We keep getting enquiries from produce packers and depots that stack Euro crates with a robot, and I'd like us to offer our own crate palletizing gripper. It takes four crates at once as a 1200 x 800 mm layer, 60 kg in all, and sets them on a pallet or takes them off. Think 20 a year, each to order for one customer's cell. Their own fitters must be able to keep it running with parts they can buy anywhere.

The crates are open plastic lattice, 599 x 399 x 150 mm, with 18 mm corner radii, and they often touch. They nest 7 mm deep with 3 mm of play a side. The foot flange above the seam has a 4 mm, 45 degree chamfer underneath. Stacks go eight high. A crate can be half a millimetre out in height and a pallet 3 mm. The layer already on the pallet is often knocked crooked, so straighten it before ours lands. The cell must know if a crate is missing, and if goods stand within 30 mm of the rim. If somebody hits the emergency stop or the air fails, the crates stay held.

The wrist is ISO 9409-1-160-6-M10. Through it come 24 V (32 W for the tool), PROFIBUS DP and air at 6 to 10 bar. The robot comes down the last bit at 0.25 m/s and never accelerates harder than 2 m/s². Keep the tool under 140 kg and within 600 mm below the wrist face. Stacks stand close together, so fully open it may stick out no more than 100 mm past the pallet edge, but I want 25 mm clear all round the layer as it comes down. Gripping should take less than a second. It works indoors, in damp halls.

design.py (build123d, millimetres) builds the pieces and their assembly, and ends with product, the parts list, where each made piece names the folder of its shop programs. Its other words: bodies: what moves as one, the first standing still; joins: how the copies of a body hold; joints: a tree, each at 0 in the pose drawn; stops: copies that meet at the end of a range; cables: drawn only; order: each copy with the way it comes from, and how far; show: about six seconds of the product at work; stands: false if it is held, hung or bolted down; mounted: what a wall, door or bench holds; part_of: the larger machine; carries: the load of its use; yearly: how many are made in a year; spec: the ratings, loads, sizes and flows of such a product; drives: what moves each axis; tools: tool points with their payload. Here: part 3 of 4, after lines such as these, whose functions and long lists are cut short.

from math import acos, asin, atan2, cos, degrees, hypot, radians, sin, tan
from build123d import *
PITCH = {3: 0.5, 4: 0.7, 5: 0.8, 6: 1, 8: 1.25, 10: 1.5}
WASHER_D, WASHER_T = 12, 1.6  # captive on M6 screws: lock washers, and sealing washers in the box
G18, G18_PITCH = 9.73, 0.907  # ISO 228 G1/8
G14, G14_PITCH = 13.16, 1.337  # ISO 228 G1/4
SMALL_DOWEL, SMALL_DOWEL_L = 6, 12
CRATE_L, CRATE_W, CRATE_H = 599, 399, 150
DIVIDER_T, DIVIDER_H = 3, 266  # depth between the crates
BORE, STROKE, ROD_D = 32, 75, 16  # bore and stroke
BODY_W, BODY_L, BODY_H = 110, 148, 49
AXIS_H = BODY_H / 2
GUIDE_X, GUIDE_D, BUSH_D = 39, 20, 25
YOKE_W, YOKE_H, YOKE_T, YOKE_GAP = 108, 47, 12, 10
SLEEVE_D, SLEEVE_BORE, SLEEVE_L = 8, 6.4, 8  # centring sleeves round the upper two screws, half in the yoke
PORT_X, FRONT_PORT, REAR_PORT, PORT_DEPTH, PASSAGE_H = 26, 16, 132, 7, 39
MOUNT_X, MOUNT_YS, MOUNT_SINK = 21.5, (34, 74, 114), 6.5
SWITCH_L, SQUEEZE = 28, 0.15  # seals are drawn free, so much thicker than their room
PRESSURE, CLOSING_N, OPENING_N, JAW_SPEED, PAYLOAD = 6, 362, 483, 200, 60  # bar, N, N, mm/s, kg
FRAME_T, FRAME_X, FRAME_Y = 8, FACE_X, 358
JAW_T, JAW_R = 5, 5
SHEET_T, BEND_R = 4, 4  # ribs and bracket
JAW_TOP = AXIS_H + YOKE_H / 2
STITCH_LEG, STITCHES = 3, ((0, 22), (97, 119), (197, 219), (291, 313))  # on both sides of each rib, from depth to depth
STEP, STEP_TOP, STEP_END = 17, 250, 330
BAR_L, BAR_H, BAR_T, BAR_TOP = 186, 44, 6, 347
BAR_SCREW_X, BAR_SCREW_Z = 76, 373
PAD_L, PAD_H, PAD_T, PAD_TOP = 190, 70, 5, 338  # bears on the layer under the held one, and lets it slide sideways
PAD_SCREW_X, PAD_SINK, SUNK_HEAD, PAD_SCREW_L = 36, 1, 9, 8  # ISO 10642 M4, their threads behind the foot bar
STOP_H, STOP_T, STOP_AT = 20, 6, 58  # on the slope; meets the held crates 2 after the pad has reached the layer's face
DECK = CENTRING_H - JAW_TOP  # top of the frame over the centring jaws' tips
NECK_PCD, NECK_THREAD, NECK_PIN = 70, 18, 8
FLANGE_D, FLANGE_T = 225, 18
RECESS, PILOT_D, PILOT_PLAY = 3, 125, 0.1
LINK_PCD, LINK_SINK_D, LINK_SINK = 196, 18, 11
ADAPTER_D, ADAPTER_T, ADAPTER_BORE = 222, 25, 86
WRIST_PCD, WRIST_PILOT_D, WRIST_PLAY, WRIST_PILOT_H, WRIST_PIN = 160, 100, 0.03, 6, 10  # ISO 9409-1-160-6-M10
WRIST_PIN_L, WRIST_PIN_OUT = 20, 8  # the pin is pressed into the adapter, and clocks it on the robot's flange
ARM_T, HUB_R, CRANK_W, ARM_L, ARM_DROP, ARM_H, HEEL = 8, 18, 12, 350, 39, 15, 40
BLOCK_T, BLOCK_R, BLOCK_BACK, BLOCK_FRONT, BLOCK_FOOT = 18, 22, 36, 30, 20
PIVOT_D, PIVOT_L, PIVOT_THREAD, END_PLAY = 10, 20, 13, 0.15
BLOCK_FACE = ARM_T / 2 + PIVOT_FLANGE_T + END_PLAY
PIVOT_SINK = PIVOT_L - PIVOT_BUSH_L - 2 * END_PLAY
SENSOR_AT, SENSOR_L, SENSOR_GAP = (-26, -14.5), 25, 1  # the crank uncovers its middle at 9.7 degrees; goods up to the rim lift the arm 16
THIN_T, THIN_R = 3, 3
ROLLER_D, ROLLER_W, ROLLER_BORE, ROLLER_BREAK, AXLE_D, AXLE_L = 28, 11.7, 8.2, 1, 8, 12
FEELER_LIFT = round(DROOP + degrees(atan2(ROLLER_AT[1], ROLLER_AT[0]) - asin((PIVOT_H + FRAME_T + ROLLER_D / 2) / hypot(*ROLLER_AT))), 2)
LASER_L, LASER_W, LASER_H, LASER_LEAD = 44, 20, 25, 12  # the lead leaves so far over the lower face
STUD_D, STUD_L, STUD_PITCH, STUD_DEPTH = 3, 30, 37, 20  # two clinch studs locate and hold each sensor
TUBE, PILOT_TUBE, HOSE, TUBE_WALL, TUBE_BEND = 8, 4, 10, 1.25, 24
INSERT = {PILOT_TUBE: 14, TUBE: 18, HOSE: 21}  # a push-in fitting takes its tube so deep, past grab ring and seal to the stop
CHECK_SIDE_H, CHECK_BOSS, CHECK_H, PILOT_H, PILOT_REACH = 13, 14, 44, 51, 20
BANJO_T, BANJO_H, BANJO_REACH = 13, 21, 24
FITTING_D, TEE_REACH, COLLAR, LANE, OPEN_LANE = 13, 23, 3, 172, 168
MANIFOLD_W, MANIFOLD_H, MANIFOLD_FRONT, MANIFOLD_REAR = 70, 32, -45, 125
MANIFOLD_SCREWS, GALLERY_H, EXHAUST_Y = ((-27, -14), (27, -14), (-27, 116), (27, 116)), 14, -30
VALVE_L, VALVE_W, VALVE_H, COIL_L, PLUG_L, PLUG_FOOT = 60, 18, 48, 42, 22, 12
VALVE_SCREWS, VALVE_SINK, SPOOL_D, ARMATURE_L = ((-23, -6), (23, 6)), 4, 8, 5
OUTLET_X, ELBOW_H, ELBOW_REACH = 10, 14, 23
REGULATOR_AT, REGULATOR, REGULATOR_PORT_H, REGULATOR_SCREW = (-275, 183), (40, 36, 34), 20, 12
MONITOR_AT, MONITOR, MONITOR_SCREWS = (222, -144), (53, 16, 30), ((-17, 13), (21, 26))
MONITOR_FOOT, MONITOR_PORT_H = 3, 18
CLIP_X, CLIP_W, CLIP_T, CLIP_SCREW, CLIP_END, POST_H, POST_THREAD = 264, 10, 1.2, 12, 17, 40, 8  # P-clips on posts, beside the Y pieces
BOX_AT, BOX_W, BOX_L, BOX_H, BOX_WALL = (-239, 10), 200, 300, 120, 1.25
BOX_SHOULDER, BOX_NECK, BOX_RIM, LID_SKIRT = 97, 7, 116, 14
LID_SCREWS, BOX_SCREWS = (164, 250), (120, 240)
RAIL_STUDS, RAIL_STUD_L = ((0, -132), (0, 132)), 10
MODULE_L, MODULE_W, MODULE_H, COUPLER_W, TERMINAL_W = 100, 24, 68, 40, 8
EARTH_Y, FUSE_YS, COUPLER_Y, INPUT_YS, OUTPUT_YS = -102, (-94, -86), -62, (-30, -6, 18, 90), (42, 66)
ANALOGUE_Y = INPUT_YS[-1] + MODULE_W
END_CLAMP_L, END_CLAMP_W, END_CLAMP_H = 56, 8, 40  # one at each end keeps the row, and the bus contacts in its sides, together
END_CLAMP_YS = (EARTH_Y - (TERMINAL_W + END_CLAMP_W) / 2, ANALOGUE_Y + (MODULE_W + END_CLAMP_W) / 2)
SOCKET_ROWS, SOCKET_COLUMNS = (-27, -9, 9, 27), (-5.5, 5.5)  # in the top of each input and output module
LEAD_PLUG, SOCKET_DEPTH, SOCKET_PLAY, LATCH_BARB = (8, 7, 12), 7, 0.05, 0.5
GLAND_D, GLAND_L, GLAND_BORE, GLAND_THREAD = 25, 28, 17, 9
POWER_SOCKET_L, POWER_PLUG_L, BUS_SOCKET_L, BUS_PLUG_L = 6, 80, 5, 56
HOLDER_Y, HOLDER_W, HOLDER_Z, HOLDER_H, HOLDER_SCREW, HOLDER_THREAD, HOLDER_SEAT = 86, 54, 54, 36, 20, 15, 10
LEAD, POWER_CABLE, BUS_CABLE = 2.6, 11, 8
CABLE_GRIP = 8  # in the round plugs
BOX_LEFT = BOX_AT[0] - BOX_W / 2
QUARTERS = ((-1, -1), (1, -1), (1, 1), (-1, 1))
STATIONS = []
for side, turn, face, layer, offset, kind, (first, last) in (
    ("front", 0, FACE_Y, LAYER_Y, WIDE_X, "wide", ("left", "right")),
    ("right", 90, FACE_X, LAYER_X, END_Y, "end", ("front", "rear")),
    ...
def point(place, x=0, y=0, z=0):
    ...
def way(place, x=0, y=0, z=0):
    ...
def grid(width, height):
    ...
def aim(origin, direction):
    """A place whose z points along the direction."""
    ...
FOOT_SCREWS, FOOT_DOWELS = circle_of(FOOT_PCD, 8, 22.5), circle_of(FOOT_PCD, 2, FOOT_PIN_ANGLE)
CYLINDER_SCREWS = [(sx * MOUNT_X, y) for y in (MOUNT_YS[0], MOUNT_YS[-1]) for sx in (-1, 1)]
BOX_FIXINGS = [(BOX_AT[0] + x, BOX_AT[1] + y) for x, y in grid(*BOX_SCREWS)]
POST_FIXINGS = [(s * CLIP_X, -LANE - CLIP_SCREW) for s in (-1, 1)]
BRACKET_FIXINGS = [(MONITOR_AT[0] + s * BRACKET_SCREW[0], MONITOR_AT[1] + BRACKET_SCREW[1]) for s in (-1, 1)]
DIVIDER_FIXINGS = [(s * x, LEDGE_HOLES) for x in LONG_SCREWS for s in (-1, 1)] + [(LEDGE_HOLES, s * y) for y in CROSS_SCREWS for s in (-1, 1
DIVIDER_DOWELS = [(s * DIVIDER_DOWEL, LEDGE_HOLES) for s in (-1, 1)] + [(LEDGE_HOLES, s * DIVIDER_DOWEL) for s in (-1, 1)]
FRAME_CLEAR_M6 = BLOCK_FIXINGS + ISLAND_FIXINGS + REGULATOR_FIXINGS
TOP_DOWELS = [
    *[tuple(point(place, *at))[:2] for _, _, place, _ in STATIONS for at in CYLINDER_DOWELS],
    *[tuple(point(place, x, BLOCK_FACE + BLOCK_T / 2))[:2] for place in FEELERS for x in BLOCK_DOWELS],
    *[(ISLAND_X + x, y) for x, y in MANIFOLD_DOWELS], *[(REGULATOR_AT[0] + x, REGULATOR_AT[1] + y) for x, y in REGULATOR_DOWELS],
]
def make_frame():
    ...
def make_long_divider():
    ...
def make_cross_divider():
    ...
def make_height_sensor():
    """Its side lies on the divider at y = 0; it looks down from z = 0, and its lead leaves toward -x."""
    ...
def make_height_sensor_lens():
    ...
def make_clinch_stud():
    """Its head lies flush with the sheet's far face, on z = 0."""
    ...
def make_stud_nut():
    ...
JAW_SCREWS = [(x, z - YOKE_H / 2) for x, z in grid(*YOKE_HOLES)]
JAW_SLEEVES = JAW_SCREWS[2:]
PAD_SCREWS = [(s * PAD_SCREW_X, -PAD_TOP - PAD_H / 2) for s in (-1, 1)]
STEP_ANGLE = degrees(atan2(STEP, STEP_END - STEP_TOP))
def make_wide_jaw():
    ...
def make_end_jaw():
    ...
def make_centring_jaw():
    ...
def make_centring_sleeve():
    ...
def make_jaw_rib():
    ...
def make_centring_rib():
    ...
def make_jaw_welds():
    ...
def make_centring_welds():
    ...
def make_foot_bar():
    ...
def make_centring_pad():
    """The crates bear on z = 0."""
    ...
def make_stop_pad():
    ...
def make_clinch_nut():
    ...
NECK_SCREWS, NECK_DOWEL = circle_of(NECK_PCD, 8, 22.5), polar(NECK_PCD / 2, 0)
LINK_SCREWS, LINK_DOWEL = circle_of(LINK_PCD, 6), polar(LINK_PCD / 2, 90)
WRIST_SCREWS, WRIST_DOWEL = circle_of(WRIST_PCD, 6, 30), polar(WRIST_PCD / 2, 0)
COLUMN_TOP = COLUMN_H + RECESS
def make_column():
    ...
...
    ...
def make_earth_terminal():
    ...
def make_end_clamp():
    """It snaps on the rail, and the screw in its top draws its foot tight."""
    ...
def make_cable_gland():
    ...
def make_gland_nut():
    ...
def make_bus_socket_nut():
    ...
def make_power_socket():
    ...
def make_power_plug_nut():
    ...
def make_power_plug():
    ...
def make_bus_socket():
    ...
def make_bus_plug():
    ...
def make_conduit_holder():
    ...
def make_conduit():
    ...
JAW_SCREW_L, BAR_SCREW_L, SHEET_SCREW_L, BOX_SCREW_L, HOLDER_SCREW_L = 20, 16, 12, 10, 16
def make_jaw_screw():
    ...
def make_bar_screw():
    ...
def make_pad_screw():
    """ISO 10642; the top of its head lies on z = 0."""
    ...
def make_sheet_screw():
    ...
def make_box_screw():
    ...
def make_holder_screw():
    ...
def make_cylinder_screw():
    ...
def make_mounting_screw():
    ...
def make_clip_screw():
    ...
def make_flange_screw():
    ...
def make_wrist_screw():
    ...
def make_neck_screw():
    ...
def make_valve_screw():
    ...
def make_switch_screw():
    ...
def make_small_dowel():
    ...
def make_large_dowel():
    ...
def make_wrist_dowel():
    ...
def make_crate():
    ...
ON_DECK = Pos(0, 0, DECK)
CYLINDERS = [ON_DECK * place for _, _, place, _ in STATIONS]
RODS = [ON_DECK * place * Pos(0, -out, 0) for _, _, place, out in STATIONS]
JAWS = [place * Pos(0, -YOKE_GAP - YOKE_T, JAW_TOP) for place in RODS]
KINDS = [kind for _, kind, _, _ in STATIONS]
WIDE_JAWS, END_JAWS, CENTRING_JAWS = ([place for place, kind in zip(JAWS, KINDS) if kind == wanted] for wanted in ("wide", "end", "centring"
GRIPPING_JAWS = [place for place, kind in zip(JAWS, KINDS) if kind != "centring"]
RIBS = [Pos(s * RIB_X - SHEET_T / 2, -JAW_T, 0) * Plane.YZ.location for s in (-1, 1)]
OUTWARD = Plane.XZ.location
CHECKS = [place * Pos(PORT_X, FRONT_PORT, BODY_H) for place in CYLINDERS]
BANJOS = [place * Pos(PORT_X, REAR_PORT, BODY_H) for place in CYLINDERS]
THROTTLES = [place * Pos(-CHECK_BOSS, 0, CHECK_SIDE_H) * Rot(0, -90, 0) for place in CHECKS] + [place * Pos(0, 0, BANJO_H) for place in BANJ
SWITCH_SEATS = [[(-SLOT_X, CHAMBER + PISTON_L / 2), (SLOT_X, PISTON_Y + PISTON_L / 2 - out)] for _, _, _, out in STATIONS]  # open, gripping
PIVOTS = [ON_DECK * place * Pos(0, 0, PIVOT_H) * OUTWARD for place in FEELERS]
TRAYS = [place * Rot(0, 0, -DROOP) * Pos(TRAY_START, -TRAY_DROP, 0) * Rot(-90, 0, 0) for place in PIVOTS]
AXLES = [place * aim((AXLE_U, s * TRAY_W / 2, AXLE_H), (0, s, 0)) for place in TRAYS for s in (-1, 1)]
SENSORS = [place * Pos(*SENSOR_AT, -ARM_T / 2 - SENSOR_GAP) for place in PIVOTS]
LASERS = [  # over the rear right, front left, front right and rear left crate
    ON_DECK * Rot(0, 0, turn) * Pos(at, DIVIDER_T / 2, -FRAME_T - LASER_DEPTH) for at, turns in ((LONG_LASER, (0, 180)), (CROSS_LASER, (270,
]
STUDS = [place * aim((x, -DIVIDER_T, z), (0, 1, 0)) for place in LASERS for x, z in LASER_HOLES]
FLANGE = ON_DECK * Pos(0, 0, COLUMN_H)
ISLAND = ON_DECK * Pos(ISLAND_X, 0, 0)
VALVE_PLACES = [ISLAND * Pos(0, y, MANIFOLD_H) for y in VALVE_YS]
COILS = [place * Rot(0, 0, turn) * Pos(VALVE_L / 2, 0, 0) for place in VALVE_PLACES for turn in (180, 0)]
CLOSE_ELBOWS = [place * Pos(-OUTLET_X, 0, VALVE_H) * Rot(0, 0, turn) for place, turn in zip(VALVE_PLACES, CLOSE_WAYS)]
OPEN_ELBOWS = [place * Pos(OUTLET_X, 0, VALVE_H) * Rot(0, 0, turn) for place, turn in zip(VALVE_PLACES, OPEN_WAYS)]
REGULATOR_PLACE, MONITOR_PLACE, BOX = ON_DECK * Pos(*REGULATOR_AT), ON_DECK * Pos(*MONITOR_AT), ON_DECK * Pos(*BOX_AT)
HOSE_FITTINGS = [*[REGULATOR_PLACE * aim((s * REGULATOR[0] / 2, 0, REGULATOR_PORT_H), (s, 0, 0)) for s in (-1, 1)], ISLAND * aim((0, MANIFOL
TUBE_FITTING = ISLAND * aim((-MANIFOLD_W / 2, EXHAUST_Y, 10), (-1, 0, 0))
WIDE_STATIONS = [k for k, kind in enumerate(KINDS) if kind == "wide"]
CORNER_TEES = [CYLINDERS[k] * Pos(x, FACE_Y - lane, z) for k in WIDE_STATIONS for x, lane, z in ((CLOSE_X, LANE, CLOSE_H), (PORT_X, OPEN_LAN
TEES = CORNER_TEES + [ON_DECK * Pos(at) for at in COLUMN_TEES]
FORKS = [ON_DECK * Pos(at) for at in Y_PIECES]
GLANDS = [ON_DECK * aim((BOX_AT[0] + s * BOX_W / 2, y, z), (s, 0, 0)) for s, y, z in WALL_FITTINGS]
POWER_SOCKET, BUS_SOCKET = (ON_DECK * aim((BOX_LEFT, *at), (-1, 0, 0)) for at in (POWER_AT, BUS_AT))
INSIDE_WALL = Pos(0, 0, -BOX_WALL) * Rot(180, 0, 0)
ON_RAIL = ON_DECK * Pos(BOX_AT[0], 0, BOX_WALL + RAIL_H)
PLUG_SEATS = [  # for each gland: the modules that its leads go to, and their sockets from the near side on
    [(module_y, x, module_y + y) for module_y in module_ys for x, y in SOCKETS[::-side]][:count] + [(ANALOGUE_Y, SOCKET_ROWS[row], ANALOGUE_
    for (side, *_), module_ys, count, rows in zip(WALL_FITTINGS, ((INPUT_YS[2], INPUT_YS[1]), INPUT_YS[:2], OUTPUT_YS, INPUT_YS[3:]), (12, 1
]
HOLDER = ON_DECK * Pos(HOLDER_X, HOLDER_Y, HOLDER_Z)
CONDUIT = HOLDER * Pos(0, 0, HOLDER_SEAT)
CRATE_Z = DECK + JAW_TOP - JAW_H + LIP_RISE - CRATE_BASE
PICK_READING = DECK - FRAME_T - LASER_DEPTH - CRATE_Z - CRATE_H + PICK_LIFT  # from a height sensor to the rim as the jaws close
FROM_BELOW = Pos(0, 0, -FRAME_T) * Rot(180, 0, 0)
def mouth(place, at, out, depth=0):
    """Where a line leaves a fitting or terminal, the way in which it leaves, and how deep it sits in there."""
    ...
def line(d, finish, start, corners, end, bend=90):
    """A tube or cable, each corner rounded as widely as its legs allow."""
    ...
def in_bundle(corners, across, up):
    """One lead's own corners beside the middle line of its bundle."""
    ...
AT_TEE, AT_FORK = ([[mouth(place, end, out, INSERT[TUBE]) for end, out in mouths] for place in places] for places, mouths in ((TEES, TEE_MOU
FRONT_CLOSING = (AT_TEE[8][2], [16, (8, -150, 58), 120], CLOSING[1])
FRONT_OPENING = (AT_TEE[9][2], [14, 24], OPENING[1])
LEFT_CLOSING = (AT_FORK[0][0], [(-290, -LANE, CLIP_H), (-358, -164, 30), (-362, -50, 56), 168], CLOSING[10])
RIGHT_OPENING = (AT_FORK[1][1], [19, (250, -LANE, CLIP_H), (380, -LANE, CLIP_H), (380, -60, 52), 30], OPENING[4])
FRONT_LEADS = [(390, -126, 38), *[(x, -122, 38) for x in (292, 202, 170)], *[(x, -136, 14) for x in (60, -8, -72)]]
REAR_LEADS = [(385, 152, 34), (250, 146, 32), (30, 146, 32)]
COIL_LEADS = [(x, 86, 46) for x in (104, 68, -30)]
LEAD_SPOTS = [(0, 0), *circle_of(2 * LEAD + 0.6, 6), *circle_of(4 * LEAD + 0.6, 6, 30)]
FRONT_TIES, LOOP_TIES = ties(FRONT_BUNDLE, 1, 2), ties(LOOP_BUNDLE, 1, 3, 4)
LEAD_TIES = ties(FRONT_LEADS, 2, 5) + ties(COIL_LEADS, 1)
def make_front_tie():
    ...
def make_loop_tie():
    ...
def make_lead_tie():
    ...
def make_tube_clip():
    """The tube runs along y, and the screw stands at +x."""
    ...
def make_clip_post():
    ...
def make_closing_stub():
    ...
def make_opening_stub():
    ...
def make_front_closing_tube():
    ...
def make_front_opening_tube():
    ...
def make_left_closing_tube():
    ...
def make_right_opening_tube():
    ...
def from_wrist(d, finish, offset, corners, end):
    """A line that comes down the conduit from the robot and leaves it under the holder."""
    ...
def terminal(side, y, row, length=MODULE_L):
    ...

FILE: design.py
def gathered(k, leads):
    """Leads, each given by its mouth, its own corners, the bundle that it joins and any corners in the box, through one gland and over the modules to their plugs."""
    side, lines = WALL_FITTINGS[k][0], []
    passage = [point(GLANDS[k], 0, 0, z) - Vector(0, 0, DECK) for z in (GLAND_L + 14, GLAND_L - 4, 4 - GLAND_THREAD, -GLAND_THREAD - 19)]  # straight through the gland
    for (start, own, shared, *boxed), spot, (_, x, y) in zip(leads, LEAD_SPOTS, PLUG_SEATS[k]):
        plug, rank = mouth(ON_RAIL, (x, y, MODULE_H + LEAD_PLUG[2]), (0, 0, 1), 3), SOCKET_ROWS[::-side].index(x)
        rise = 12 + 3 * rank
        arch = (BOX_AT[0] + side * (MODULE_L / 2 + rise), y, plug[0].Z + rise - DECK)
        lines.append(line(LEAD, "light grey plastic", start, [*own, *in_bundle([*shared, *passage], *spot), *boxed, arch, rise], plug, 40))
    return lines


def electric_lines():
    def switches(k, shared):
        return [(mouth(CYLINDERS[k], (x, BODY_L, BODY_H - 4), (0, 1, 0), BODY_L - y - SWITCH_L / 2), [16], shared) for x, y in SWITCH_SEATS[k]]

    def feeler(k, shared):
        return [(mouth(SENSORS[k], (0, 0, -SENSOR_L), (0, 0, -1)), [11], shared)]

    def laser(k, window, *rest):
        """Its lead turns off before the divider's next screw, and rises through a window of the frame."""
        start = mouth(LASERS[k], (-LASER_L / 2, LASER_W / 2, LASER_LEAD), (-1, 0, 0))
        return [(start, [16, (*window[:2], start[0].Z - DECK), window], *rest)]

    coils = [
        (mouth(place, (COIL_L + PLUG_L / 2, 0, PLUG_FOOT), (0, 0, -1)), [26], [(300, 136, 12), (152, 134, 14), (154, 90, 28)] * (k % 2) + COIL_LEADS)
        for k, place in enumerate(COILS)
    ]
    monitor = (mouth(MONITOR_PLACE, (MONITOR[0] / 2 + MONITOR_PLUG_L, -MONITOR[1] / 2, MONITOR_FOOT + 10), (1, 0, 0)), [30], [(330, -130, 38), *FRONT_LEADS[1:]])
    lines = gathered(0, [
        *switches(0, [(-390, -188, 12)]), *switches(11, [(-384, -156, 24)]), *switches(10, []), *switches(9, [(-382, 150, 14)]), *switches(8, [(-380, 170, 6)]),
        *feeler(0, [(-440, -60, 14), (-388, -68, 22)]), *feeler(3, [(-440, 136, 12), (-404, 130, 14)]),
        *laser(1, (-404, -78, 32), [(-398, -28, 34)], (-308, 20, 20), (-298, ANALOGUE_Y, 20)),
    ])
    lines += gathered(1, [
        *switches(1, [(-20, -152, 60), *FRONT_LEADS[-1:]]), *switches(2, [(308, -176, 34), (318, -134, 38), *FRONT_LEADS[1:]]), *switches(3, FRONT_LEADS), *switches(4, [(408, -36, 24), *FRONT_LEADS]),
        *feeler(1, [(438, -136, 14), *FRONT_LEADS]), monitor,
        *laser(2, (70, -194, 10), [(50, -136, 14), *FRONT_LEADS[-2:]], (-168, -24, 32), (-180, ANALOGUE_Y, 20)),
    ])
    lines += gathered(2, coils)
    lines += gathered(3, [
        *switches(7, [(-28, 150, 52)]), *switches(6, REAR_LEADS[1:]), *switches(5, REAR_LEADS), *feeler(2, [(440, 66, 14), (392, 80, 20), *REAR_LEADS]),
        *laser(0, (380, 78, 24), REAR_LEADS), *laser(3, (-70, 194, 24), []),
    ])
    power, bus = (mouth(place, (0, 0, -GLAND_THREAD), (0, 0, -1)) for place in (POWER_SOCKET, BUS_SOCKET))
    lines += [
        from_wrist(POWER_CABLE, "dark grey plastic", (-5, -6), [40, (-440, 80, 20), (-500, 62, 76), (-512, -20, 78), 84], mouth(POWER_SOCKET, (0, 0, POWER_SOCKET_L + POWER_PLUG_L), (0, 0, 1), CABLE_GRIP)),
        from_wrist(BUS_CABLE, "#c77fb8 plastic", (7, -4), [44, (-415, 70, 6), (-470, 50, 84), (-488, -5, 84), 88], mouth(BUS_SOCKET, (0, 0, BUS_SOCKET_L + BUS_PLUG_L), (0, 0, 1), CABLE_GRIP)),
        line(BUS_CABLE / 2, "#c77fb8 plastic", bus, [17, 18], terminal(-1, COUPLER_Y + 10, 3)),
        line(LEAD, "green plastic", power, [18, 22], terminal(-1, EARTH_Y, 1, TERMINAL_L)),
        line(LEAD, "blue plastic", power, [16, 16], terminal(-1, COUPLER_Y - 10, 3)),
    ]
    for k, y in enumerate(FUSE_YS):  # sensor rail and valve rail
        lines += [line(LEAD, "red plastic", power, [20 + 3 * k, 20], terminal(-1, y, 1, TERMINAL_L)), line(LEAD, "red plastic", terminal(1, y, k, TERMINAL_L), [38, 23], terminal(1, COUPLER_Y + 10 * k, k))]
    return lines


if __name__ == "__main__":
    body, bushes, covers, seals, circlips = make_cylinder_body(), make_guide_bushes(), make_cylinder_covers(), make_cylinder_seals(), make_circlips_and_plugs()
    piston, piston_seals, magnet, rods, yoke, switch = make_piston(), make_piston_seals(), make_piston_magnet(), make_cylinder_rods(), make_yoke(), make_cylinder_switch()
    wide_jaw, end_jaw, centring_jaw, jaw_rib, centring_rib = make_wide_jaw(), make_end_jaw(), make_centring_jaw(), make_jaw_rib(), make_centring_rib()
    jaw_welds, centring_welds, sleeve, bar_screw, pad_screw = make_jaw_welds(), make_centring_welds(), make_centring_sleeve(), make_bar_screw(), make_pad_screw()
    foot_bar, centring_pad, stop_pad, clinch_nut, crate = make_foot_bar(), make_centring_pad(), make_stop_pad(), make_clinch_nut(), make_crate()

    arm, tray, roller, pivot_block, pivot_bush = make_feeler_arm(), make_roller_tray(), make_roller(), make_pivot_block(), make_pivot_bush()
    pivot_screw, roller_screw, stop_nut, sensor, sensor_nut = make_pivot_screw(), make_roller_screw(), make_stop_nut(), make_feeler_sensor(), make_sensor_nut()
    height_sensor, height_lens, clinch_stud, stud_nut = make_height_sensor(), make_height_sensor_lens(), make_clinch_stud(), make_stud_nut()
    tube_clip, clip_post, clip_screw = make_tube_clip(), make_clip_post(), make_clip_screw()
    check_valve, pilot_elbow, pilot_collar = make_check_valve(), make_pilot_elbow(), make_pilot_collar()
    banjo_bolt, banjo_ring, banjo_collar = make_banjo_bolt(), make_banjo_ring(), make_banjo_collar()
    throttle_stem, throttle_body = make_flow_control_stem(), make_flow_control_body()
    tee, tee_collars, y_piece, y_collars = make_tee(), make_tee_collars(), make_y_piece(), make_y_collars()
    closing_stub, opening_stub, front_tie, loop_tie, lead_tie = make_closing_stub(), make_opening_stub(), make_front_tie(), make_loop_tie(), make_lead_tie()
    elbow_stud, elbow_body, elbow_collar, hose_fitting = make_elbow_stud(), make_elbow_body(), make_elbow_collar(), make_hose_fitting()
    valve_body, spool, coil, valve_plug, silencer = make_valve_body(), make_valve_spool(), make_valve_coil(), make_valve_plug(), make_silencer()
    input_module, output_module, fuse_terminal, lead_plug = make_input_module(), make_output_module(), make_fuse_terminal(), make_lead_plug()
    gland, gland_nut, lid_screw, holder_screw, end_clamp = make_cable_gland(), make_gland_nut(), make_lid_screw(), make_holder_screw(), make_end_clamp()
    jaw_screw, sheet_screw, cylinder_screw, mounting_screw = make_jaw_screw(), make_sheet_screw(), make_cylinder_screw(), make_mounting_screw()
    box_screw, flange_screw, neck_screw, switch_screw = make_box_screw(), make_flange_screw(), make_neck_screw(), make_switch_screw()
    wrist_screw, valve_screw, small_dowel, large_dowel = make_wrist_screw(), make_valve_screw(), make_small_dowel(), make_large_dowel()

    assembly = Compound(children=[
        ON_DECK * make_frame(),  # Frame-1
        ON_DECK * Pos(0, 0, -FRAME_T) * make_long_divider(),  # Long divider-1
        ON_DECK * Pos(0, 0, -FRAME_T) * Rot(0, 0, -90) * make_cross_divider(),  # Cross divider-1
        *[ON_DECK * Pos(*at, -DIVIDER_T) * FROM_BELOW * sheet_screw for at in DIVIDER_FIXINGS],  # Divider screw
        *[place * clinch_stud for place in STUDS],  # Clinch stud
        *[place * height_sensor for place in LASERS],  # Height sensor
        *[place * height_lens for place in LASERS],  # Height sensor lens
        *[place * Pos(0, 0, DIVIDER_T + LASER_W) * stud_nut for place in STUDS],  # Stud nut
        ON_DECK * make_column(),  # Column-1
        FLANGE * make_top_flange(),  # Top flange-1
        FLANGE * Pos(0, 0, FLANGE_T) * make_wrist_adapter(),  # Wrist adapter-1
        *[ON_DECK * Pos(at) * FROM_BELOW * flange_screw for at in FOOT_SCREWS],  # Flange screw
        *[FLANGE * Pos(*at, LINK_SINK) * Rot(180, 0, 0) * flange_screw for at in LINK_SCREWS],  # Flange screw
        *[FLANGE * Pos(*at, FLANGE_T + LINK_SINK) * Rot(180, 0, 0) * wrist_screw for at in WRIST_SCREWS],  # Wrist screw
        FLANGE * Pos(*WRIST_DOWEL, FLANGE_T + ADAPTER_T + WRIST_PIN_OUT - WRIST_PIN_L) * make_wrist_dowel(),  # Wrist dowel-1
        *[FLANGE * Pos(*at, FLANGE_T - RECESS) * neck_screw for at in NECK_SCREWS],  # Neck screw
        *[ON_DECK * Pos(*at, -FRAME_T) * large_dowel for at in FOOT_DOWELS],  # Large dowel
        FLANGE * Pos(*LINK_DOWEL, FLANGE_T - 10) * large_dowel,  # Large dowel-3
        *[ON_DECK * Pos(*at, -FRAME_T) * small_dowel for at in TOP_DOWELS],  # Small dowel
        *[ON_DECK * Pos(*at, -SMALL_DOWEL_L) * small_dowel for at in DIVIDER_DOWELS],  # Small dowel
        ON_DECK * Pos(*NECK_DOWEL, COLUMN_TOP - NECK_PIN) * small_dowel,  # Small dowel-41
        *[place * body for place in CYLINDERS],  # Cylinder body
        *[place * bushes for place in CYLINDERS],  # Guide bushes
        *[place * covers for place in CYLINDERS],  # Cylinder covers
        *[place * seals for place in CYLINDERS],  # Cylinder seals
        *[place * circlips for place in CYLINDERS],  # Circlips and plugs
        *[place * piston for place in RODS],  # Piston
        *[place * piston_seals for place in RODS],  # Piston seals
        *[place * magnet for place in RODS],  # Piston magnet
        *[place * rods for place in RODS],  # Cylinder rods
        *[place * yoke for place in RODS],  # Yoke
        *[place * Pos(*at, BODY_H - MOUNT_SINK) * cylinder_screw for place in CYLINDERS for at in CYLINDER_SCREWS],  # Cylinder screw
        *[place * Pos(*at, BODY_H) * switch for place, seats in zip(CYLINDERS, SWITCH_SEATS) for at in seats],  # Cylinder switch
        *[place * check_valve for place in CHECKS],  # Check valve
        *[place * Rot(0, 0, 90) * pilot_elbow for place in CHECKS],  # Pilot elbow
        *[place * Rot(0, 0, 90) * pilot_collar for place in CHECKS],  # Pilot collar
        *[place * banjo_bolt for place in BANJOS],  # Banjo bolt
        *[place * banjo_ring for place in BANJOS],  # Banjo ring
        *[place * banjo_collar for place in BANJOS],  # Banjo collar
        *[place * throttle_stem for place in THROTTLES],  # Flow control stem
        *[place * throttle_body for place in THROTTLES],  # Flow control body
        *[place * wide_jaw for place in WIDE_JAWS],  # Wide jaw
        *[place * end_jaw for place in END_JAWS],  # End jaw
        *[place * centring_jaw for place in CENTRING_JAWS],  # Centring jaw
        *[place * seat * jaw_rib for place in GRIPPING_JAWS for seat in RIBS],  # Jaw rib
        *[place * seat * centring_rib for place in CENTRING_JAWS for seat in RIBS],  # Centring rib
        *[place * jaw_welds for place in GRIPPING_JAWS],  # Jaw welds
        *[place * centring_welds for place in CENTRING_JAWS],  # Centring welds
        *[place * Pos(0, STEP - JAW_T, -BAR_TOP - BAR_H / 2) * OUTWARD * foot_bar for place in CENTRING_JAWS],  # Foot bar
        *[place * Pos(0, STEP + PAD_T, -PAD_TOP - PAD_H / 2) * OUTWARD * centring_pad for place in CENTRING_JAWS],  # Centring pad
        *[place * aim((x, STEP + PAD_T - PAD_SINK, z), (0, 1, 0)) * pad_screw for place in CENTRING_JAWS for x, z in PAD_SCREWS],  # Pad screw
        *[place * Pos(0, 0, -STEP_TOP) * Rot(STEP_ANGLE, 0, 0) * Pos(0, STOP_T, -STOP_AT) * OUTWARD * stop_pad for place in CENTRING_JAWS],  # Stop pad
        *[place * aim((s * BAR_SCREW_X, STEP, -BAR_SCREW_Z), (0, 1, 0)) * clinch_nut for place in CENTRING_JAWS for s in (-1, 1)],  # Clinch nut
        *[place * Pos(s * BAR_SCREW_X, STEP - JAW_T - BAR_T, -BAR_SCREW_Z) * OUTWARD * bar_screw for place in CENTRING_JAWS for s in (-1, 1)],  # Bar screw
        *[place * Pos(x, 0, z) * OUTWARD * sleeve for place in JAWS for x, z in JAW_SLEEVES],  # Centring sleeve
        *[place * Pos(x, -JAW_T, z) * OUTWARD * jaw_screw for place in JAWS for x, z in JAW_SCREWS],  # Jaw screw
        *[place * Pos(0, 0, -BLOCK_FACE) * pivot_block for place in PIVOTS],  # Pivot block
        *[place * Pos(0, 0, -BLOCK_FACE - PIVOT_SINK) * pivot_screw for place in PIVOTS],  # Pivot screw
        *[place * sensor for place in SENSORS],  # Feeler sensor
        *[place * Pos(*SENSOR_AT, -BLOCK_FACE - BLOCK_T) * Rot(180, 0, 0) * sensor_nut for place in PIVOTS],  # Sensor nut
        *[place * arm for place in PIVOTS],  # Feeler arm
        *[place * Pos(0, 0, -ARM_T / 2) * Rot(180, 0, 0) * pivot_bush for place in PIVOTS],  # Pivot bush
        *[place * tray for place in TRAYS],  # Roller tray
        *[place * Pos(0, 0, (AXLE_L - ROLLER_W) / 2) * roller for place in AXLES],  # Roller
        *[place * roller_screw for place in AXLES],  # Roller screw
        *[place * Pos(0, 0, -THIN_T) * Rot(180, 0, 0) * stop_nut for place in AXLES],  # Roller nut
        *[ON_DECK * Pos(at) * FROM_BELOW * mounting_screw for at in FRAME_CLEAR_M6],  # Mounting screw
        ISLAND * make_manifold(),  # Manifold-1
        *[place * valve_body for place in VALVE_PLACES],  # Valve body
        *[place * spool for place in VALVE_PLACES],  # Valve spool
        *[place * Pos(*at, VALVE_H - VALVE_SINK) * valve_screw for place in VALVE_PLACES for at in VALVE_SCREWS],  # Valve screw
        *[place * coil for place in COILS],  # Valve coil
        *[place * Pos(COIL_L, 0, 0) * valve_plug for place in COILS],  # Valve plug
        *[ISLAND * Pos(s * EXHAUST_X, EXHAUST_Y, MANIFOLD_H) * silencer for s in (-1, 1)],  # Silencer
        *[place * elbow_stud for place in CLOSE_ELBOWS + OPEN_ELBOWS],  # Elbow stud
        *[place * elbow_body for place in CLOSE_ELBOWS + OPEN_ELBOWS],  # Elbow body
        *[place * elbow_collar for place in CLOSE_ELBOWS + OPEN_ELBOWS],  # Elbow collar
        *[place * hose_fitting for place in HOSE_FITTINGS],  # Hose fitting
        TUBE_FITTING * make_tube_fitting(),  # Tube fitting-1
        *[place * tee for place in TEES],  # Tee
        *[place * tee_collars for place in TEES],  # Tee collars
        *[place * y_piece for place in FORKS],  # Y piece
        *[place * y_collars for place in FORKS],  # Y collars
        *[place * closing_stub for place in CORNER_TEES[::2]],  # Closing stub
        *[place * opening_stub for place in CORNER_TEES[1::2]],  # Opening stub
        Pos() * make_front_closing_tube(),  # Front closing tube-1
        Pos() * make_front_opening_tube(),  # Front opening tube-1
        Pos() * make_left_closing_tube(),  # Left closing tube-1
        Pos() * make_right_opening_tube(),  # Right opening tube-1
        *[ON_DECK * Pos(at) * clip_post for at in POST_FIXINGS],  # Clip post
        *[ON_DECK * Pos(s * CLIP_X, -LANE, POST_H) * Rot(0, 0, -90) * tube_clip for s in (-1, 1)],  # Tube clip
        *[ON_DECK * Pos(*at, POST_H + 2 * CLIP_T) * clip_screw for at in POST_FIXINGS],  # Clip screw
        *[place * front_tie for place in FRONT_TIES],  # Front tie
        *[place * loop_tie for place in LOOP_TIES],  # Loop tie
        *[place * lead_tie for place in LEAD_TIES],  # Lead tie
        REGULATOR_PLACE * make_regulator(),  # Regulator-1
        MONITOR_PLACE * make_switch_bracket(),  # Switch bracket-1
        MONITOR_PLACE * make_pressure_switch(),  # Pressure switch-1
        MONITOR_PLACE * make_pressure_switch_collar(),  # Pressure switch collar-1
        MONITOR_PLACE * make_pressure_switch_plug(),  # Pressure switch plug-1
        *[MONITOR_PLACE * Pos(x, -MONITOR[1], z) * OUTWARD * switch_screw for x, z in MONITOR_SCREWS],  # Switch screw
        BOX * make_junction_box(),  # Junction box-1
        BOX * Pos(0, 0, BOX_H) * make_box_lid(),  # Box lid-1
        *[BOX * Pos(*at, BOX_H - 2) * lid_screw for at in grid(*LID_SCREWS)],  # Lid screw
        *[ON_DECK * Pos(*at, BOX_WALL) * box_screw for at in BOX_FIXINGS],  # Box screw
        *[ON_DECK * Pos(*at, SHEET_T) * sheet_screw for at in BRACKET_FIXINGS],  # Bracket screw
        *[ON_DECK * aim((BOX_LEFT + BOX_WALL, *at), (1, 0, 0)) * holder_screw for at in HOLDER_SCREWS],  # Holder screw
        BOX * Pos(0, 0, BOX_WALL) * make_mounting_rail(),  # Mounting rail-1
        *[BOX * Pos(*at, BOX_WALL + 1) * stop_nut for at in RAIL_STUDS],  # Rail nut
        ON_RAIL * Pos(0, EARTH_Y) * make_earth_terminal(),  # Earth terminal-1
        *[ON_RAIL * Pos(0, y) * fuse_terminal for y in FUSE_YS],  # Fuse terminal
        ON_RAIL * Pos(0, COUPLER_Y) * make_bus_coupler(),  # Bus coupler-1
        *[ON_RAIL * Pos(0, y) * input_module for y in INPUT_YS],  # Input module
        *[ON_RAIL * Pos(0, y) * output_module for y in OUTPUT_YS],  # Output module
        ON_RAIL * Pos(0, ANALOGUE_Y) * make_analogue_module(),  # Analogue module-1
        *[ON_RAIL * Pos(0, y) * end_clamp for y in END_CLAMP_YS],  # End clamp
        *[ON_RAIL * Pos(x, y, MODULE_H) * lead_plug for seats in PLUG_SEATS for _, x, y in seats],  # Lead plug
        *[place * gland for place in GLANDS],  # Cable gland
        *[place * INSIDE_WALL * gland_nut for place in GLANDS + [POWER_SOCKET]],  # Gland nut
        POWER_SOCKET * make_power_socket(),  # Power socket-1
        POWER_SOCKET * Pos(0, 0, POWER_SOCKET_L) * make_power_plug_nut(),  # Power plug nut-1
        POWER_SOCKET * Pos(0, 0, POWER_SOCKET_L) * make_power_plug(),  # Power plug-1
        BUS_SOCKET * make_bus_socket(),  # Bus socket-1
        BUS_SOCKET * INSIDE_WALL * make_bus_socket_nut(),  # Bus socket nut-1
        BUS_SOCKET * Pos(0, 0, BUS_SOCKET_L) * make_bus_plug(),  # Bus plug-1
        HOLDER * make_conduit_holder(),  # Conduit holder-1
        CONDUIT * make_conduit(),  # Conduit-1
        *[Pos(sx * (CRATE_L + DIVIDER_T) / 2, sy * (CRATE_W + DIVIDER_T) / 2, CRATE_Z) * crate for sx, sy in QUARTERS],  # Crate
    ])


# ---------------------------------------------------------------- the product


def named(piece, *numbers):
    return [f"{piece}-{k}" for k in numbers]


def every(piece, count):
    return named(piece, *range(1, count + 1))


def thread(d, start, end, male=False, pitch=None):
    return {"male": male, "d": d, "pitch": pitch or {G18: G18_PITCH, G14: G14_PITCH}.get(d) or PITCH[d], "from": list(start), "to": list(end)}


def stud(d, length, pitch=None):
    return thread(d, (0, 0, 0), (0, 0, -length), True, pitch)


def made(folder, material, finish):
    return {"folder": folder, "material": material, "finish": finish}


def bought(name, material, finish, grams, *threads):
    return {"bought": name, "material": material, "finish": finish, "grams": grams, **({"threads": list(threads)} if threads else {})}


def within(fitting):
    at, out, depth = fitting
    return list(at - out * depth / 2)


def put(copies, source=(0, 0, 1), travel=60):
    return {"put": copies, "from": [round(v, 4) for v in source], "travel": travel}


STEEL, ALUMINIUM, ACETAL = "structural steel S355", "aluminium 6061-T6", "acetal (POM)"
ZINC, ANODISED_BLACK, NICKEL, BLACK, BLUE = "#cdc794 zinc steel", "#1c1c20 anodised aluminium", "nickel", "black plastic", "#2f4fc4 plastic"
CYLINDER = f"guided air cylinder {BORE} x {STROKE}, {GUIDE_D} mm guide rods in long plain bushes, magnetic piston, {OPENING_N} N at 6 bar, 10 bar"
CHECK = "pilot-operated check valve G1/8 with manual vent and 4 mm pilot elbow, 10 bar"
BANJO = "push-in banjo G1/8 male-female, 4 mm tube, 10 bar"
THROTTLE = "one-way flow control G1/8, 8 mm tube, 10 bar"
ELBOW, TEE, FORK = (f"push-in {kind}, 8 mm tube, 10 bar" for kind in ("elbow G1/8", "tee", "Y piece"))
VALVE = "5/2 double-solenoid valve G1/8 for manifold, 24 V 1.3 W, 10 bar"
MONITOR_UNIT = "electronic pressure switch 0 to 10 bar, 24 V PNP, 8 mm tube"
LASER = f"laser distance sensor {LASER_W} x {LASER_L} x {LASER_H}, triangulation, 65 to 135 mm within 0.2 mm, zero set at {PICK_READING:.1f} mm, 4 to 20 mA, 24 V 1.5 W, class 1, IP67, with lead"
POWER_PLUG = "circular cable plug M23, 6 pins, keyed, 250 V 20 A"
CUT_TUBES = ("Closing stub", "Opening stub", "Front closing tube", "Front opening tube", "Left closing tube", "Right opening tube")
FIXED_PARTS = ("Cylinder body", "Guide bushes", "Cylinder covers", "Cylinder seals", "Circlips and plugs")
MOVING_PARTS = ("Piston", "Piston seals", "Piston magnet", "Cylinder rods", "Yoke")

pieces = {
    "Frame": made("frame", STEEL, "zinc steel"),
    "Long divider": made("long_divider", STEEL, "zinc steel"),
    "Cross divider": made("cross_divider", STEEL, "zinc steel"),
    "Column": made("column", ALUMINIUM, "aluminium"),
    "Top flange": made("top_flange", ALUMINIUM, "aluminium"),
    "Wrist adapter": made("wrist_adapter", ALUMINIUM, ANODISED_BLACK),
    "Wide jaw": made("wide_jaw", STEEL, ZINC),
    "End jaw": made("end_jaw", STEEL, ZINC),
    "Centring jaw": made("centring_jaw", STEEL, ZINC),
    "Jaw rib": made("jaw_rib", STEEL, ZINC),
    "Centring rib": made("centring_rib", STEEL, ZINC),
    "Foot bar": made("foot_bar", ALUMINIUM, "aluminium"),
    "Centring pad": made("centring_pad", ACETAL, "white plastic"),
    "Stop pad": made("stop_pad", "rubber NBR", "black rubber"),
    "Feeler arm": made("feeler_arm", STEEL, "zinc steel"),
    "Roller tray": made("roller_tray", STEEL, "zinc steel"),
    "Roller": made("roller", ACETAL, "white plastic"),
    "Pivot block": made("pivot_block", ALUMINIUM, "aluminium"),
    "Switch bracket": made("switch_bracket", STEEL, "zinc steel"),
    **{f"{kind} welds": bought(f"MIG filler wire G3Si1, laid as {STITCH_LEG} mm fillet stitches on a {jaw} jaw", "steel", ZINC, grams) for kind, jaw, grams in (("Jaw", "gripping", 18), ("Centring", "centring", 18))},
    "Cylinder body": bought(CYLINDER, "aluminium", "aluminium", 1330, *[thread(G18, (PORT_X, y, BODY_H), (PORT_X, y, BODY_H - PORT_DEPTH)) for y in (FRONT_PORT, REAR_PORT)]),
    "Guide bushes": bought(CYLINDER, "sintered bronze", "bronze", 215),
    "Cylinder covers": bought(CYLINDER, "aluminium", "aluminium", 47),
    "Cylinder seals": bought(CYLINDER, "rubber NBR", "black rubber", 3),
    "Circlips and plugs": bought(CYLINDER, "steel", "steel", 11),
    "Piston": bought(CYLINDER, "aluminium", "aluminium", 40),
    "Piston seals": bought(CYLINDER, "rubber NBR", "black rubber", 2.5),
    "Piston magnet": bought(CYLINDER, "plastic-bonded ferrite", "dark grey plastic", 5.5),
    "Cylinder rods": bought(CYLINDER, "hard-chromed steel", "chrome", 1040),
    "Yoke": bought(
        CYLINDER, "aluminium", "aluminium", 135,
        *[thread(6, (x, SLEEVE_L / 2 * ((x, z) in JAW_SLEEVES) - YOKE_GAP - YOKE_T, JAW_TOP + z), (x, -YOKE_GAP, JAW_TOP + z)) for x, z in JAW_SCREWS],
    ),
    "Centring sleeve": bought(f"ground centring sleeve {SLEEVE_D} x {SLEEVE_BORE} x {SLEEVE_L}, for an M6 screw", "stainless steel", "stainless steel", 1.1),
    "Cylinder switch": bought("magnetic position sensor for T-slot, 24 V PNP, with clamp screw and lead", "pa6", BLACK, 2),
    "Check valve": bought(CHECK, "brass", NICKEL, 42, stud(G18, 6), thread(G18, (-CHECK_BOSS, 0, CHECK_SIDE_H), (6 - CHECK_BOSS, 0, CHECK_SIDE_H))),
    "Pilot elbow": bought(CHECK, "pbt", BLACK, 2),
    "Pilot collar": bought(CHECK, "pom", BLUE, 0.2),
    "Banjo bolt": bought(BANJO, "brass", "brass", 14, stud(G18, 6), thread(G18, (0, 0, BANJO_H), (0, 0, BANJO_H - 6))),
    "Banjo ring": bought(BANJO, "pbt", BLACK, 3),
    "Banjo collar": bought(BANJO, "pom", BLUE, 0.2),
    "Flow control stem": bought(THROTTLE, "brass", NICKEL, 16, stud(G18, 5)),
    "Flow control body": bought(THROTTLE, "pbt", "#eee6dc plastic", 4),
    "Tee": bought(TEE, "pbt", BLACK, 9),
    "Tee collars": bought(TEE, "pom", BLUE, 1),
    "Y piece": bought(FORK, "pbt", BLACK, 11),
    "Y collars": bought(FORK, "pom", BLUE, 1),
    **{name: {"bought": f"polyurethane air tube 8 x 1.25, 10 bar, {name.lower()}", "material": "tpu", "finish": "white plastic", "tube": TUBE} for name in CUT_TUBES},
    **{f"{place} tie": bought(f"cable tie {length} x 4.8", "pa6", "white plastic", 0.7) for place, length in (("Front", 140), ("Loop", 120), ("Lead", 100))},
    "Tube clip": {**bought("nylon P-clip 8 mm, 10 wide, M4", "pa6", BLACK, 0.75), "flexible": True},
    "Clip post": bought("male-female hexagon standoff M4 x 40 + 8, 7 across flats", "brass", NICKEL, 14, stud(4, POST_THREAD), thread(4, (0, 0, POST_H), (0, 0, POST_H - POST_THREAD))),
    "Elbow stud": bought(ELBOW, "brass", NICKEL, 8, stud(G18, 6)),
    "Elbow body": bought(ELBOW, "pbt", BLACK, 5),
    "Elbow collar": bought(ELBOW, "pom", BLUE, 0.4),
    "Hose fitting": bought("straight push-in fitting G1/4, 10 mm tube, 10 bar", "brass", NICKEL, 22, stud(G14, 7)),
    "Tube fitting": bought("straight push-in fitting G1/8, 8 mm tube, 10 bar", "brass", NICKEL, 15, stud(G18, 7)),
    "Manifold": bought(
        "manifold block for six 5/2 valves, G1/4, 10 bar", "aluminium", ANODISED_BLACK, 900,
        *[thread(3, (x, y + offset, MANIFOLD_H), (x, y + offset, MANIFOLD_H - 8)) for y in VALVE_YS for x, offset in VALVE_SCREWS],
        thread(G14, (0, MANIFOLD_FRONT, GALLERY_H), (0, MANIFOLD_FRONT + 9, GALLERY_H)), thread(G18, (-MANIFOLD_W / 2, EXHAUST_Y, 10), (8 - MANIFOLD_W / 2, EXHAUST_Y, 10)),
        *[thread(G14, (s * EXHAUST_X, EXHAUST_Y, MANIFOLD_H), (s * EXHAUST_X, EXHAUST_Y, MANIFOLD_H - 8)) for s in (-1, 1)], *[thread(6, (*at, 0), (*at, 12)) for at in MANIFOLD_SCREWS],
    ),
    "Valve body": bought(
        VALVE, "aluminium", "aluminium", 115,
        *[thread(G18, (s * OUTLET_X, 0, VALVE_H), (s * OUTLET_X, 0, VALVE_H - PORT_DEPTH)) for s in (-1, 1)],
        *[thread(SPOOL_D, (s * VALVE_L / 2, 0, VALVE_H / 2), (s * (VALVE_L / 2 - ARMATURE_L), 0, VALVE_H / 2), pitch=0.75) for s in (-1, 1)],
    ),
    "Valve spool": bought(VALVE, "aluminium", "steel", 2.5),
    "Valve coil": bought(
        VALVE, "pa6 over copper", BLACK, 55,
        thread(SPOOL_D, (0, 0, VALVE_H / 2), (-ARMATURE_L, 0, VALVE_H / 2), True, 0.75), thread(3, (COIL_L, 0, PLUG_SCREW_H), (COIL_L - 7, 0, PLUG_SCREW_H)),
    ),
    "Valve plug": bought("valve plug EN 175301-803 form C, 24 V, with LED and diode", "pa6", "#8d8a80 plastic", 10, thread(3, (0, 0, PLUG_SCREW_H), (-5, 0, PLUG_SCREW_H), True)),
    "Silencer": bought("flat exhaust silencer G1/4", "stainless steel", "stainless steel", 16, stud(G14, 7)),
    "Regulator": bought(
        f"venting pressure regulator G1/4, preset to {PRESSURE} bar and sealed, inlet 10 bar", "aluminium", "dark grey paint", 160,
        *[thread(G14, (s * REGULATOR[0] / 2, 0, REGULATOR_PORT_H), (s * (REGULATOR[0] / 2 - 9), 0, REGULATOR_PORT_H)) for s in (-1, 1)],
        *[thread(6, (s * REGULATOR_SCREW, 0, 0), (s * REGULATOR_SCREW, 0, 10)) for s in (-1, 1)],
    ),
    "Pressure switch": bought(MONITOR_UNIT, "pa6", BLACK, 35),
    "Pressure switch collar": bought(MONITOR_UNIT, "pom", BLUE, 0.4),
    "Pressure switch plug": bought(MONITOR_UNIT, "pa6", "white plastic", 12),
    "Pivot bush": bought("flanged sintered bush 10 x 16 x 16, flange 22 x 3", "sintered bronze SINT-A50, oil-soaked", "bronze", 16.5),
    "Pivot screw": bought("shoulder screw 10 x 20, M8, ISO 7379, 12.9, thread lock", "alloy steel 12.9", "blackened steel", 27, stud(8, PIVOT_THREAD)),
    "Roller screw": bought("shoulder screw 8 x 12, M6, ISO 7379, 12.9", "alloy steel 12.9", "steel", 12, stud(6, 11)),
    "Roller nut": {"bought": "ISO10511 M6"},
    "Feeler sensor": bought("inductive sensor M8 x 1, short, 2 mm, 24 V PNP, normally closed", "stainless steel", "stainless steel", 7, stud(8, SENSOR_L, 1)),
    "Sensor nut": {"bought": "ISO4035 M8x1"},
    "Height sensor": bought(LASER, "aluminium", "dark grey paint", 35),
    "Height sensor lens": bought(LASER, "acrylic", "clear", 0.5),

    "Clinch stud": {"bought": f"STUD M{STUD_D}x{STUD_L}"},
    "Stud nut": {"bought": f"ISO10511 M{STUD_D}"},
    "Junction box": bought(
        "terminal box 200 x 300 x 120, sheet steel, IP66, drilled, with two M6 weld studs", "steel", "#dcdad8 paint", 1750,
        *[thread(5, (*at, BOX_RIM), (*at, BOX_RIM - 8)) for at in grid(*LID_SCREWS)], *[thread(6, (*at, BOX_WALL), (*at, BOX_WALL + RAIL_STUD_L), True) for at in RAIL_STUDS],
    ),
    "Box lid": bought("lid with gasket for terminal box 200 x 300", "steel", "#dcdad8 paint", 730),
    "Lid screw": bought("captive lid screw M5 x 10", "steel", "#dcdad8 paint", 3, stud(5, 10)),
    "Mounting rail": bought("top-hat rail EN 60715 35 x 7.5, 280 long", "steel", "zinc steel", 95),
    "Rail nut": {"bought": "ISO10511 M6"},
    "Earth terminal": bought("earth terminal 2.5 mm2 for top-hat rail", "pa6", "green plastic", 18),
    "Fuse terminal": bought("fuse terminal 24 V with 2 A fuse, for top-hat rail", "pa6", "grey plastic", 18),
    "Bus coupler": bought("fieldbus coupler PROFIBUS DP, 24 V 4 W, for top-hat rail", "pc", "light grey plastic", 170),
    "Input module": bought("digital input module, 8 keyed three-wire sockets with sensor supply, 24 V, for top-hat rail", "pc", "light grey plastic", 80),
    "Output module": bought("digital output module, 8 keyed three-wire sockets, 24 V 0.5 A, for top-hat rail", "pc", "light grey plastic", 80),
    "Analogue module": bought("analogue input module, 4 keyed three-wire sockets with sensor supply, 4 to 20 mA, 12 bit, 24 V, for top-hat rail", "pc", "light grey plastic", 80),
    "End clamp": bought(f"screw end clamp, {END_CLAMP_W} wide, for top-hat rail", "pa6", "grey plastic", 15),
    "Lead plug": bought("keyed latching sensor plug, 3 poles, insulation displacement, 32 V 3 A", "pbt", "orange plastic", 1.5),
    "Cable gland": bought("cable gland M25 x 1.5 with split multiple seal, nylon, IP65", "pa6", "light grey plastic", 19, stud(GLAND_D, GLAND_THREAD, 1.5)),
    "Gland nut": bought("lock nut M25 x 1.5", "brass", NICKEL, 10, thread(GLAND_D, (0, 0, 0), (0, 0, 4), pitch=1.5)),
    "Power socket": bought(
        "circular panel socket M23, 6 pins, keyed, 250 V 20 A", "zinc", "black paint", 60,
        stud(GLAND_D, GLAND_THREAD, 1.5), thread(23, (0, 0, POWER_SOCKET_L), (0, 0, POWER_SOCKET_L + 10), True, 1),
    ),
    "Power plug nut": bought(POWER_PLUG, "brass", NICKEL, 55, thread(23, (0, 0, 0), (0, 0, 11), pitch=1)),
    "Power plug": bought(POWER_PLUG, "zinc", "dark grey paint", 85),
    "Bus socket": bought("circular panel socket M12 B, 5 pins, 60 V 4 A", "brass", NICKEL, 25, stud(16, GLAND_THREAD, 1.5), thread(12, (0, 0, BUS_SOCKET_L), (0, 0, BUS_SOCKET_L + 8), True, 1)),
    "Bus socket nut": bought("lock nut M16 x 1.5", "brass", NICKEL, 4, thread(16, (0, 0, 0), (0, 0, 4), pitch=1.5)),
    "Bus plug": bought("shielded circular cable plug M12 B, 5 pins, 60 V 4 A", "zinc", NICKEL, 48, thread(12, (0, 0, 0), (0, 0, 9), pitch=1)),
    "Conduit holder": bought(
        "conduit holder with clip, size 29", "pa6", BLACK, 80,
        *[thread(6, (HOLDER_W / 2, s * HOLDER_SCREW, HOLDER_H / 2), (HOLDER_W / 2 - HOLDER_THREAD, s * HOLDER_SCREW, HOLDER_H / 2)) for s in (-1, 1)],
    ),
    "Conduit": bought("corrugated conduit PA12, size 29", "pa12", BLACK, 45),
    **{
        f"{use} screw": bought(f"socket cap screw M6 x {length} with captive {washer} washer, 8.8", "steel", "zinc steel", grams, stud(6, length - WASHER_T))
        for use, length, washer, grams in (
            ("Jaw", JAW_SCREW_L, "lock", 8), ("Bar", BAR_SCREW_L, "lock", 7), ("Divider", SHEET_SCREW_L, "lock", 6), ("Bracket", SHEET_SCREW_L, "lock", 6),
            ("Box", BOX_SCREW_L, "sealing", 6), ("Holder", HOLDER_SCREW_L, "sealing", 7),
        )
    },
    "Clinch nut": {"bought": "CLINCH M6"},
    "Cylinder screw": {"bought": "ISO4762 M6x50 thread lock"},
    "Mounting screw": {"bought": "ISO4762 M6x16 thread lock"},
    "Valve screw": {"bought": "ISO4762 M3x50"},
    "Flange screw": {"bought": "ISO4762 M10x25 thread lock"},
    "Wrist screw": {"bought": "ISO4762 M10x30 thread lock", "hosted": True},
    "Neck screw": {"bought": "ISO4762 M8x25 thread lock"},
    "Switch screw": {"bought": "ISO4762 M4x20 thread lock"},
    "Clip screw": {"bought": "ISO4762 M4x8 thread lock"},
    "Pad screw": {"bought": "ISO10642 M4x8 thread lock"},
    "Small dowel": {"bought": "ISO2338 6x12"},
    "Large dowel": {"bought": "ISO2338 8x16"},
    "Wrist dowel": {"bought": f"ISO2338 {WRIST_PIN}x{WRIST_PIN_L}"},
    "Crate": {**bought("Euro crate 600 x 400 x 150, lattice", "hdpe", "#e0301e plastic", 1500), "prop": True},
}

bodies, joints, drives, stops = {"frame": ["Frame-1"]}, [], [], []
*FRAME_DOWELS, COLUMN_DOWEL = every("Large dowel", 2) + every("Small dowel", len(TOP_DOWELS + DIVIDER_DOWELS) + 1)
joins = [[pin, "Frame-1", "press"] for pin in FRAME_DOWELS] + [["Wrist dowel-1", "Wrist adapter-1", "press"]]
joins += [[COLUMN_DOWEL, "Column-1", "press"], ["Large dowel-3", "Top flange-1", "press"], ["Conduit-1", "Conduit holder-1", "clamp"]]  # the holder's clip is left out
MODULES = ["Earth terminal-1", *every("Fuse terminal", 2), "Bus coupler-1", *every("Input module", 4), *every("Output module", 2), "Analogue module-1"]
END_CLAMPS = every("End clamp", len(END_CLAMP_YS))
joins += [[module, "Mounting rail-1", "snap"] for module in MODULES + END_CLAMPS]
MODULE_AT = dict(zip((*INPUT_YS, *OUTPUT_YS, ANALOGUE_Y), every("Input module", 4) + every("Output module", 2) + ["Analogue module-1"]))
LEAD_PLUGS = every("Lead plug", sum(map(len, PLUG_SEATS)))
joins += [[plug, MODULE_AT[seat[0]], "snap"] for plug, seat in zip(LEAD_PLUGS, sum(PLUG_SEATS, []))]
order = [{"put": ["Frame-1"]}, put(FRAME_DOWELS, travel=20)]

for k, place in enumerate(PIVOTS, 1):
    name, across = f"feeler {k}", way(place, 0, 0, 1)
    rollers = [[f"{piece}-{2 * k - 1 + j}" for piece in ("Roller", "Roller screw", "Roller nut")] for j in (0, 1)]
    bodies[name] = [f"Feeler arm-{k}", f"Pivot bush-{k}", f"Roller tray-{k}", *rollers[0][1:], *rollers[1][1:]]
    joints.append({"name": name, "type": "hinge", "on": "frame", "moves": name, "at": list(point(place)), "axis": list(across), "range": [0, FEELER_LIFT], "holds_by": "load"})
    stops += [{"joint": name, "at": 0, "between": [f"Feeler arm-{k}", "Frame-1"]}, {"joint": name, "at": FEELER_LIFT, "between": [rollers[0][0], "Frame-1"]}]
    joins += [[f"Roller tray-{k}", f"Feeler arm-{k}", "weld"], [f"Pivot bush-{k}", f"Feeler arm-{k}", "press"]]  # MIG fillets; the bush goes in after plating
    steps = [{"put": [f"Feeler arm-{k}"]}, put([f"Roller tray-{k}"], way(TRAYS[k - 1], 0, 0, -1), 30), put([f"Pivot bush-{k}"], -across, 16)]
    for (wheel, axle, nut), out, seat in zip(rollers, (across, -across), AXLES[2 * k - 2:]):
        turning = wheel.lower().replace("-", " ")
        bodies[turning] = [wheel]
        joints.append({"name": turning, "type": "hinge", "on": name, "moves": turning, "at": list(point(seat)), "axis": list(out)})
        steps += [put([wheel], out, 20), put([axle], out, 30), put([nut], -out, 15)]
    order += [
        {"group": name, "steps": steps}, put(["@" + name], (0, 0, -1), 80),
        put([f"Pivot block-{k}"]), put(named("Mounting screw", 2 * k - 1, 2 * k), (0, 0, -1), 20), put([f"Pivot screw-{k}"], across, 36),
        put([f"Feeler sensor-{k}"], -across, 26), put([f"Sensor nut-{k}"], -across, 8),
    ]

jaw_steps, opened = [], {}
for k, (name, kind, _, out) in enumerate(STATIONS, 1):
    place, n = CYLINDERS[k - 1], KINDS[:k].count(kind)
    outward, jaw = way(place, 0, -1, 0), f"{kind.capitalize()} jaw-{n}"
    m = n if kind == "centring" else k - KINDS[:k].count("centring")
    ribs, screws, switches = named("Centring rib" if kind == "centring" else "Jaw rib", 2 * m - 1, 2 * m), named("Jaw screw", *range(4 * k - 3, 4 * k + 1)), named("Cylinder switch", 2 * k - 1, 2 * k)
    welds, sleeves = f"{'Centring' if kind == 'centring' else 'Jaw'} welds-{m}", named("Centring sleeve", 2 * k - 1, 2 * k)
    bodies[name] = [*[f"{part}-{k}" for part in MOVING_PARTS], jaw, *ribs, welds, *sleeves, *screws]
    joins += [[copy, jaw, "weld"] for copy in (*ribs, welds)] + [[copy, f"Yoke-{k}", "press"] for copy in sleeves]  # MIG stitches on both sides of each rib
    joins += [[switch_copy, f"Cylinder body-{k}", "clamp"] for switch_copy in switches]
    steps = [{"put": [jaw]}, put(ribs, outward, 50), put([welds], outward, 50)]
    if kind == "centring":
        pads = [f"Centring pad-{n}", f"Stop pad-{n}"]
        nuts, bar_screws, pad_screws = (named(piece, 2 * n - 1, 2 * n) for piece in ("Clinch nut", "Bar screw", "Pad screw"))
        bodies[name] += [f"Foot bar-{n}", *pads, *nuts, *bar_screws, *pad_screws]
        joins += [[pads[1], jaw, "glue"]] + [[nut, jaw, "press"] for nut in nuts]  # both after plating
        steps += [put(nuts, -outward, 10), put([f"Foot bar-{n}"], way(place, 1, 0, 0), 200), put(bar_screws, outward, 20), put(pads, -outward, 10), put(pad_screws, -outward, 15)]
    opened.update({copy: [round(v, 2) for v in outward * (STROKE - out)] for copy in bodies[name]})
    joints.append({"name": name, "type": "slide", "on": "frame", "moves": name, "at": list(point(place, 0, 0, AXIS_H)), "axis": list(outward), "range": [-out, STROKE - out]})
    stops += [{"joint": name, "at": at, "between": [f"Piston-{k}", f"Cylinder seals-{k}"]} for at in (-out, STROKE - out)]  # in use the crates stop a closing jaw first
    # Rated is the closing force and peak the opening force; the brake is the check valve, which only keeps a jaw from opening
    drives.append({"joint": name, "by": [f"Cylinder body-{k}", f"Cylinder rods-{k}"], "rated": CLOSING_N, "peak": OPENING_N, "speed": JAW_SPEED, "brake": True})
    order += [
        {"group": f"cylinder {k}", "steps": [{"put": [f"{part}-{k}" for part in FIXED_PARTS + MOVING_PARTS]}, put(switches, -outward, BODY_L)]},
        put([f"@cylinder {k}"]), put(named("Cylinder screw", *range(4 * k - 3, 4 * k + 1))),
        put([f"{part}-{k}" for part in ("Check valve", "Pilot elbow", "Pilot collar")], travel=20), put([f"Banjo {part}-{k}" for part in ("bolt", "ring", "collar")], travel=20),
        put([f"Flow control stem-{k}", f"Flow control body-{k}"], way(place, -1, 0, 0), 20), put([f"Flow control stem-{k + 12}", f"Flow control body-{k + 12}"], travel=20),
    ]
    jaw_steps += [put(sleeves, outward, 10), {"group": name, "steps": steps}, put(["@" + name], outward, 40), put(screws, outward, 25)]
    joins += [[f"{part}-{k}", f"{seat}-{k}", "snap"] for part, seat in (("Pilot elbow", "Check valve"), ("Pilot collar", "Pilot elbow"), ("Banjo collar", "Banjo ring"))]

tube_steps = []
for name, throttle, fitting, leaves in (
    *[(f"{CUT_TUBES[j]}-{k + 1}", station + 12 * j, f"Tee-{2 * k + j + 1}", AT_TEE[2 * k + j][2]) for k, station in enumerate(WIDE_STATIONS) for j in (0, 1)],
    ("Front closing tube-1", 1, "Tee-9", FRONT_CLOSING[0]), ("Front opening tube-1", 13, "Tee-10", FRONT_OPENING[0]),
    ("Left closing tube-1", 10, "Y piece-1", LEFT_CLOSING[0]), ("Right opening tube-1", 16, "Y piece-2", RIGHT_OPENING[0]),
):
    joins += [[name, f"Flow control body-{throttle + 1}", "press"], [name, fitting, "press"]]  # a toothed ring in each push-in fitting grips the tube
    rings = fitting.replace("Tee", "Tee collars").replace("piece", "collars")
    tube_steps += [put([name], way(THROTTLES[throttle], 0, 1, 0), INSERT[TUBE] + 1), put([fitting, rings], -leaves[1], INSERT[TUBE] + 1)]

joins += [["Tube clip-1", "Left closing tube-1", "clamp"], ["Tube clip-2", "Right opening tube-1", "clamp"]]

divider_groups = []
for k, kind in enumerate(("Long", "Cross")):
    steps = [{"put": [f"{kind} divider-1"]}]
    for n in (2 * k + 1, 2 * k + 2):
        out, studs = way(LASERS[n - 1], 0, 1, 0), named("Clinch stud", 2 * n - 1, 2 * n)
        joins += [[copy, f"{kind} divider-1", "press"] for copy in studs]  # after plating
        steps += [put(studs, -out, STUD_L + 5), put([f"Height sensor-{n}", f"Height sensor lens-{n}"], out, STUD_L), put(named("Stud nut", 2 * n - 1, 2 * n), out, 15)]
    divider_groups.append({"group": f"{kind.lower()} divider", "steps": steps})

DIVIDER_SCREWS, FLANGE_SCREWS = every("Divider screw", len(DIVIDER_FIXINGS)), every("Flange screw", len(FOOT_SCREWS + LINK_SCREWS))
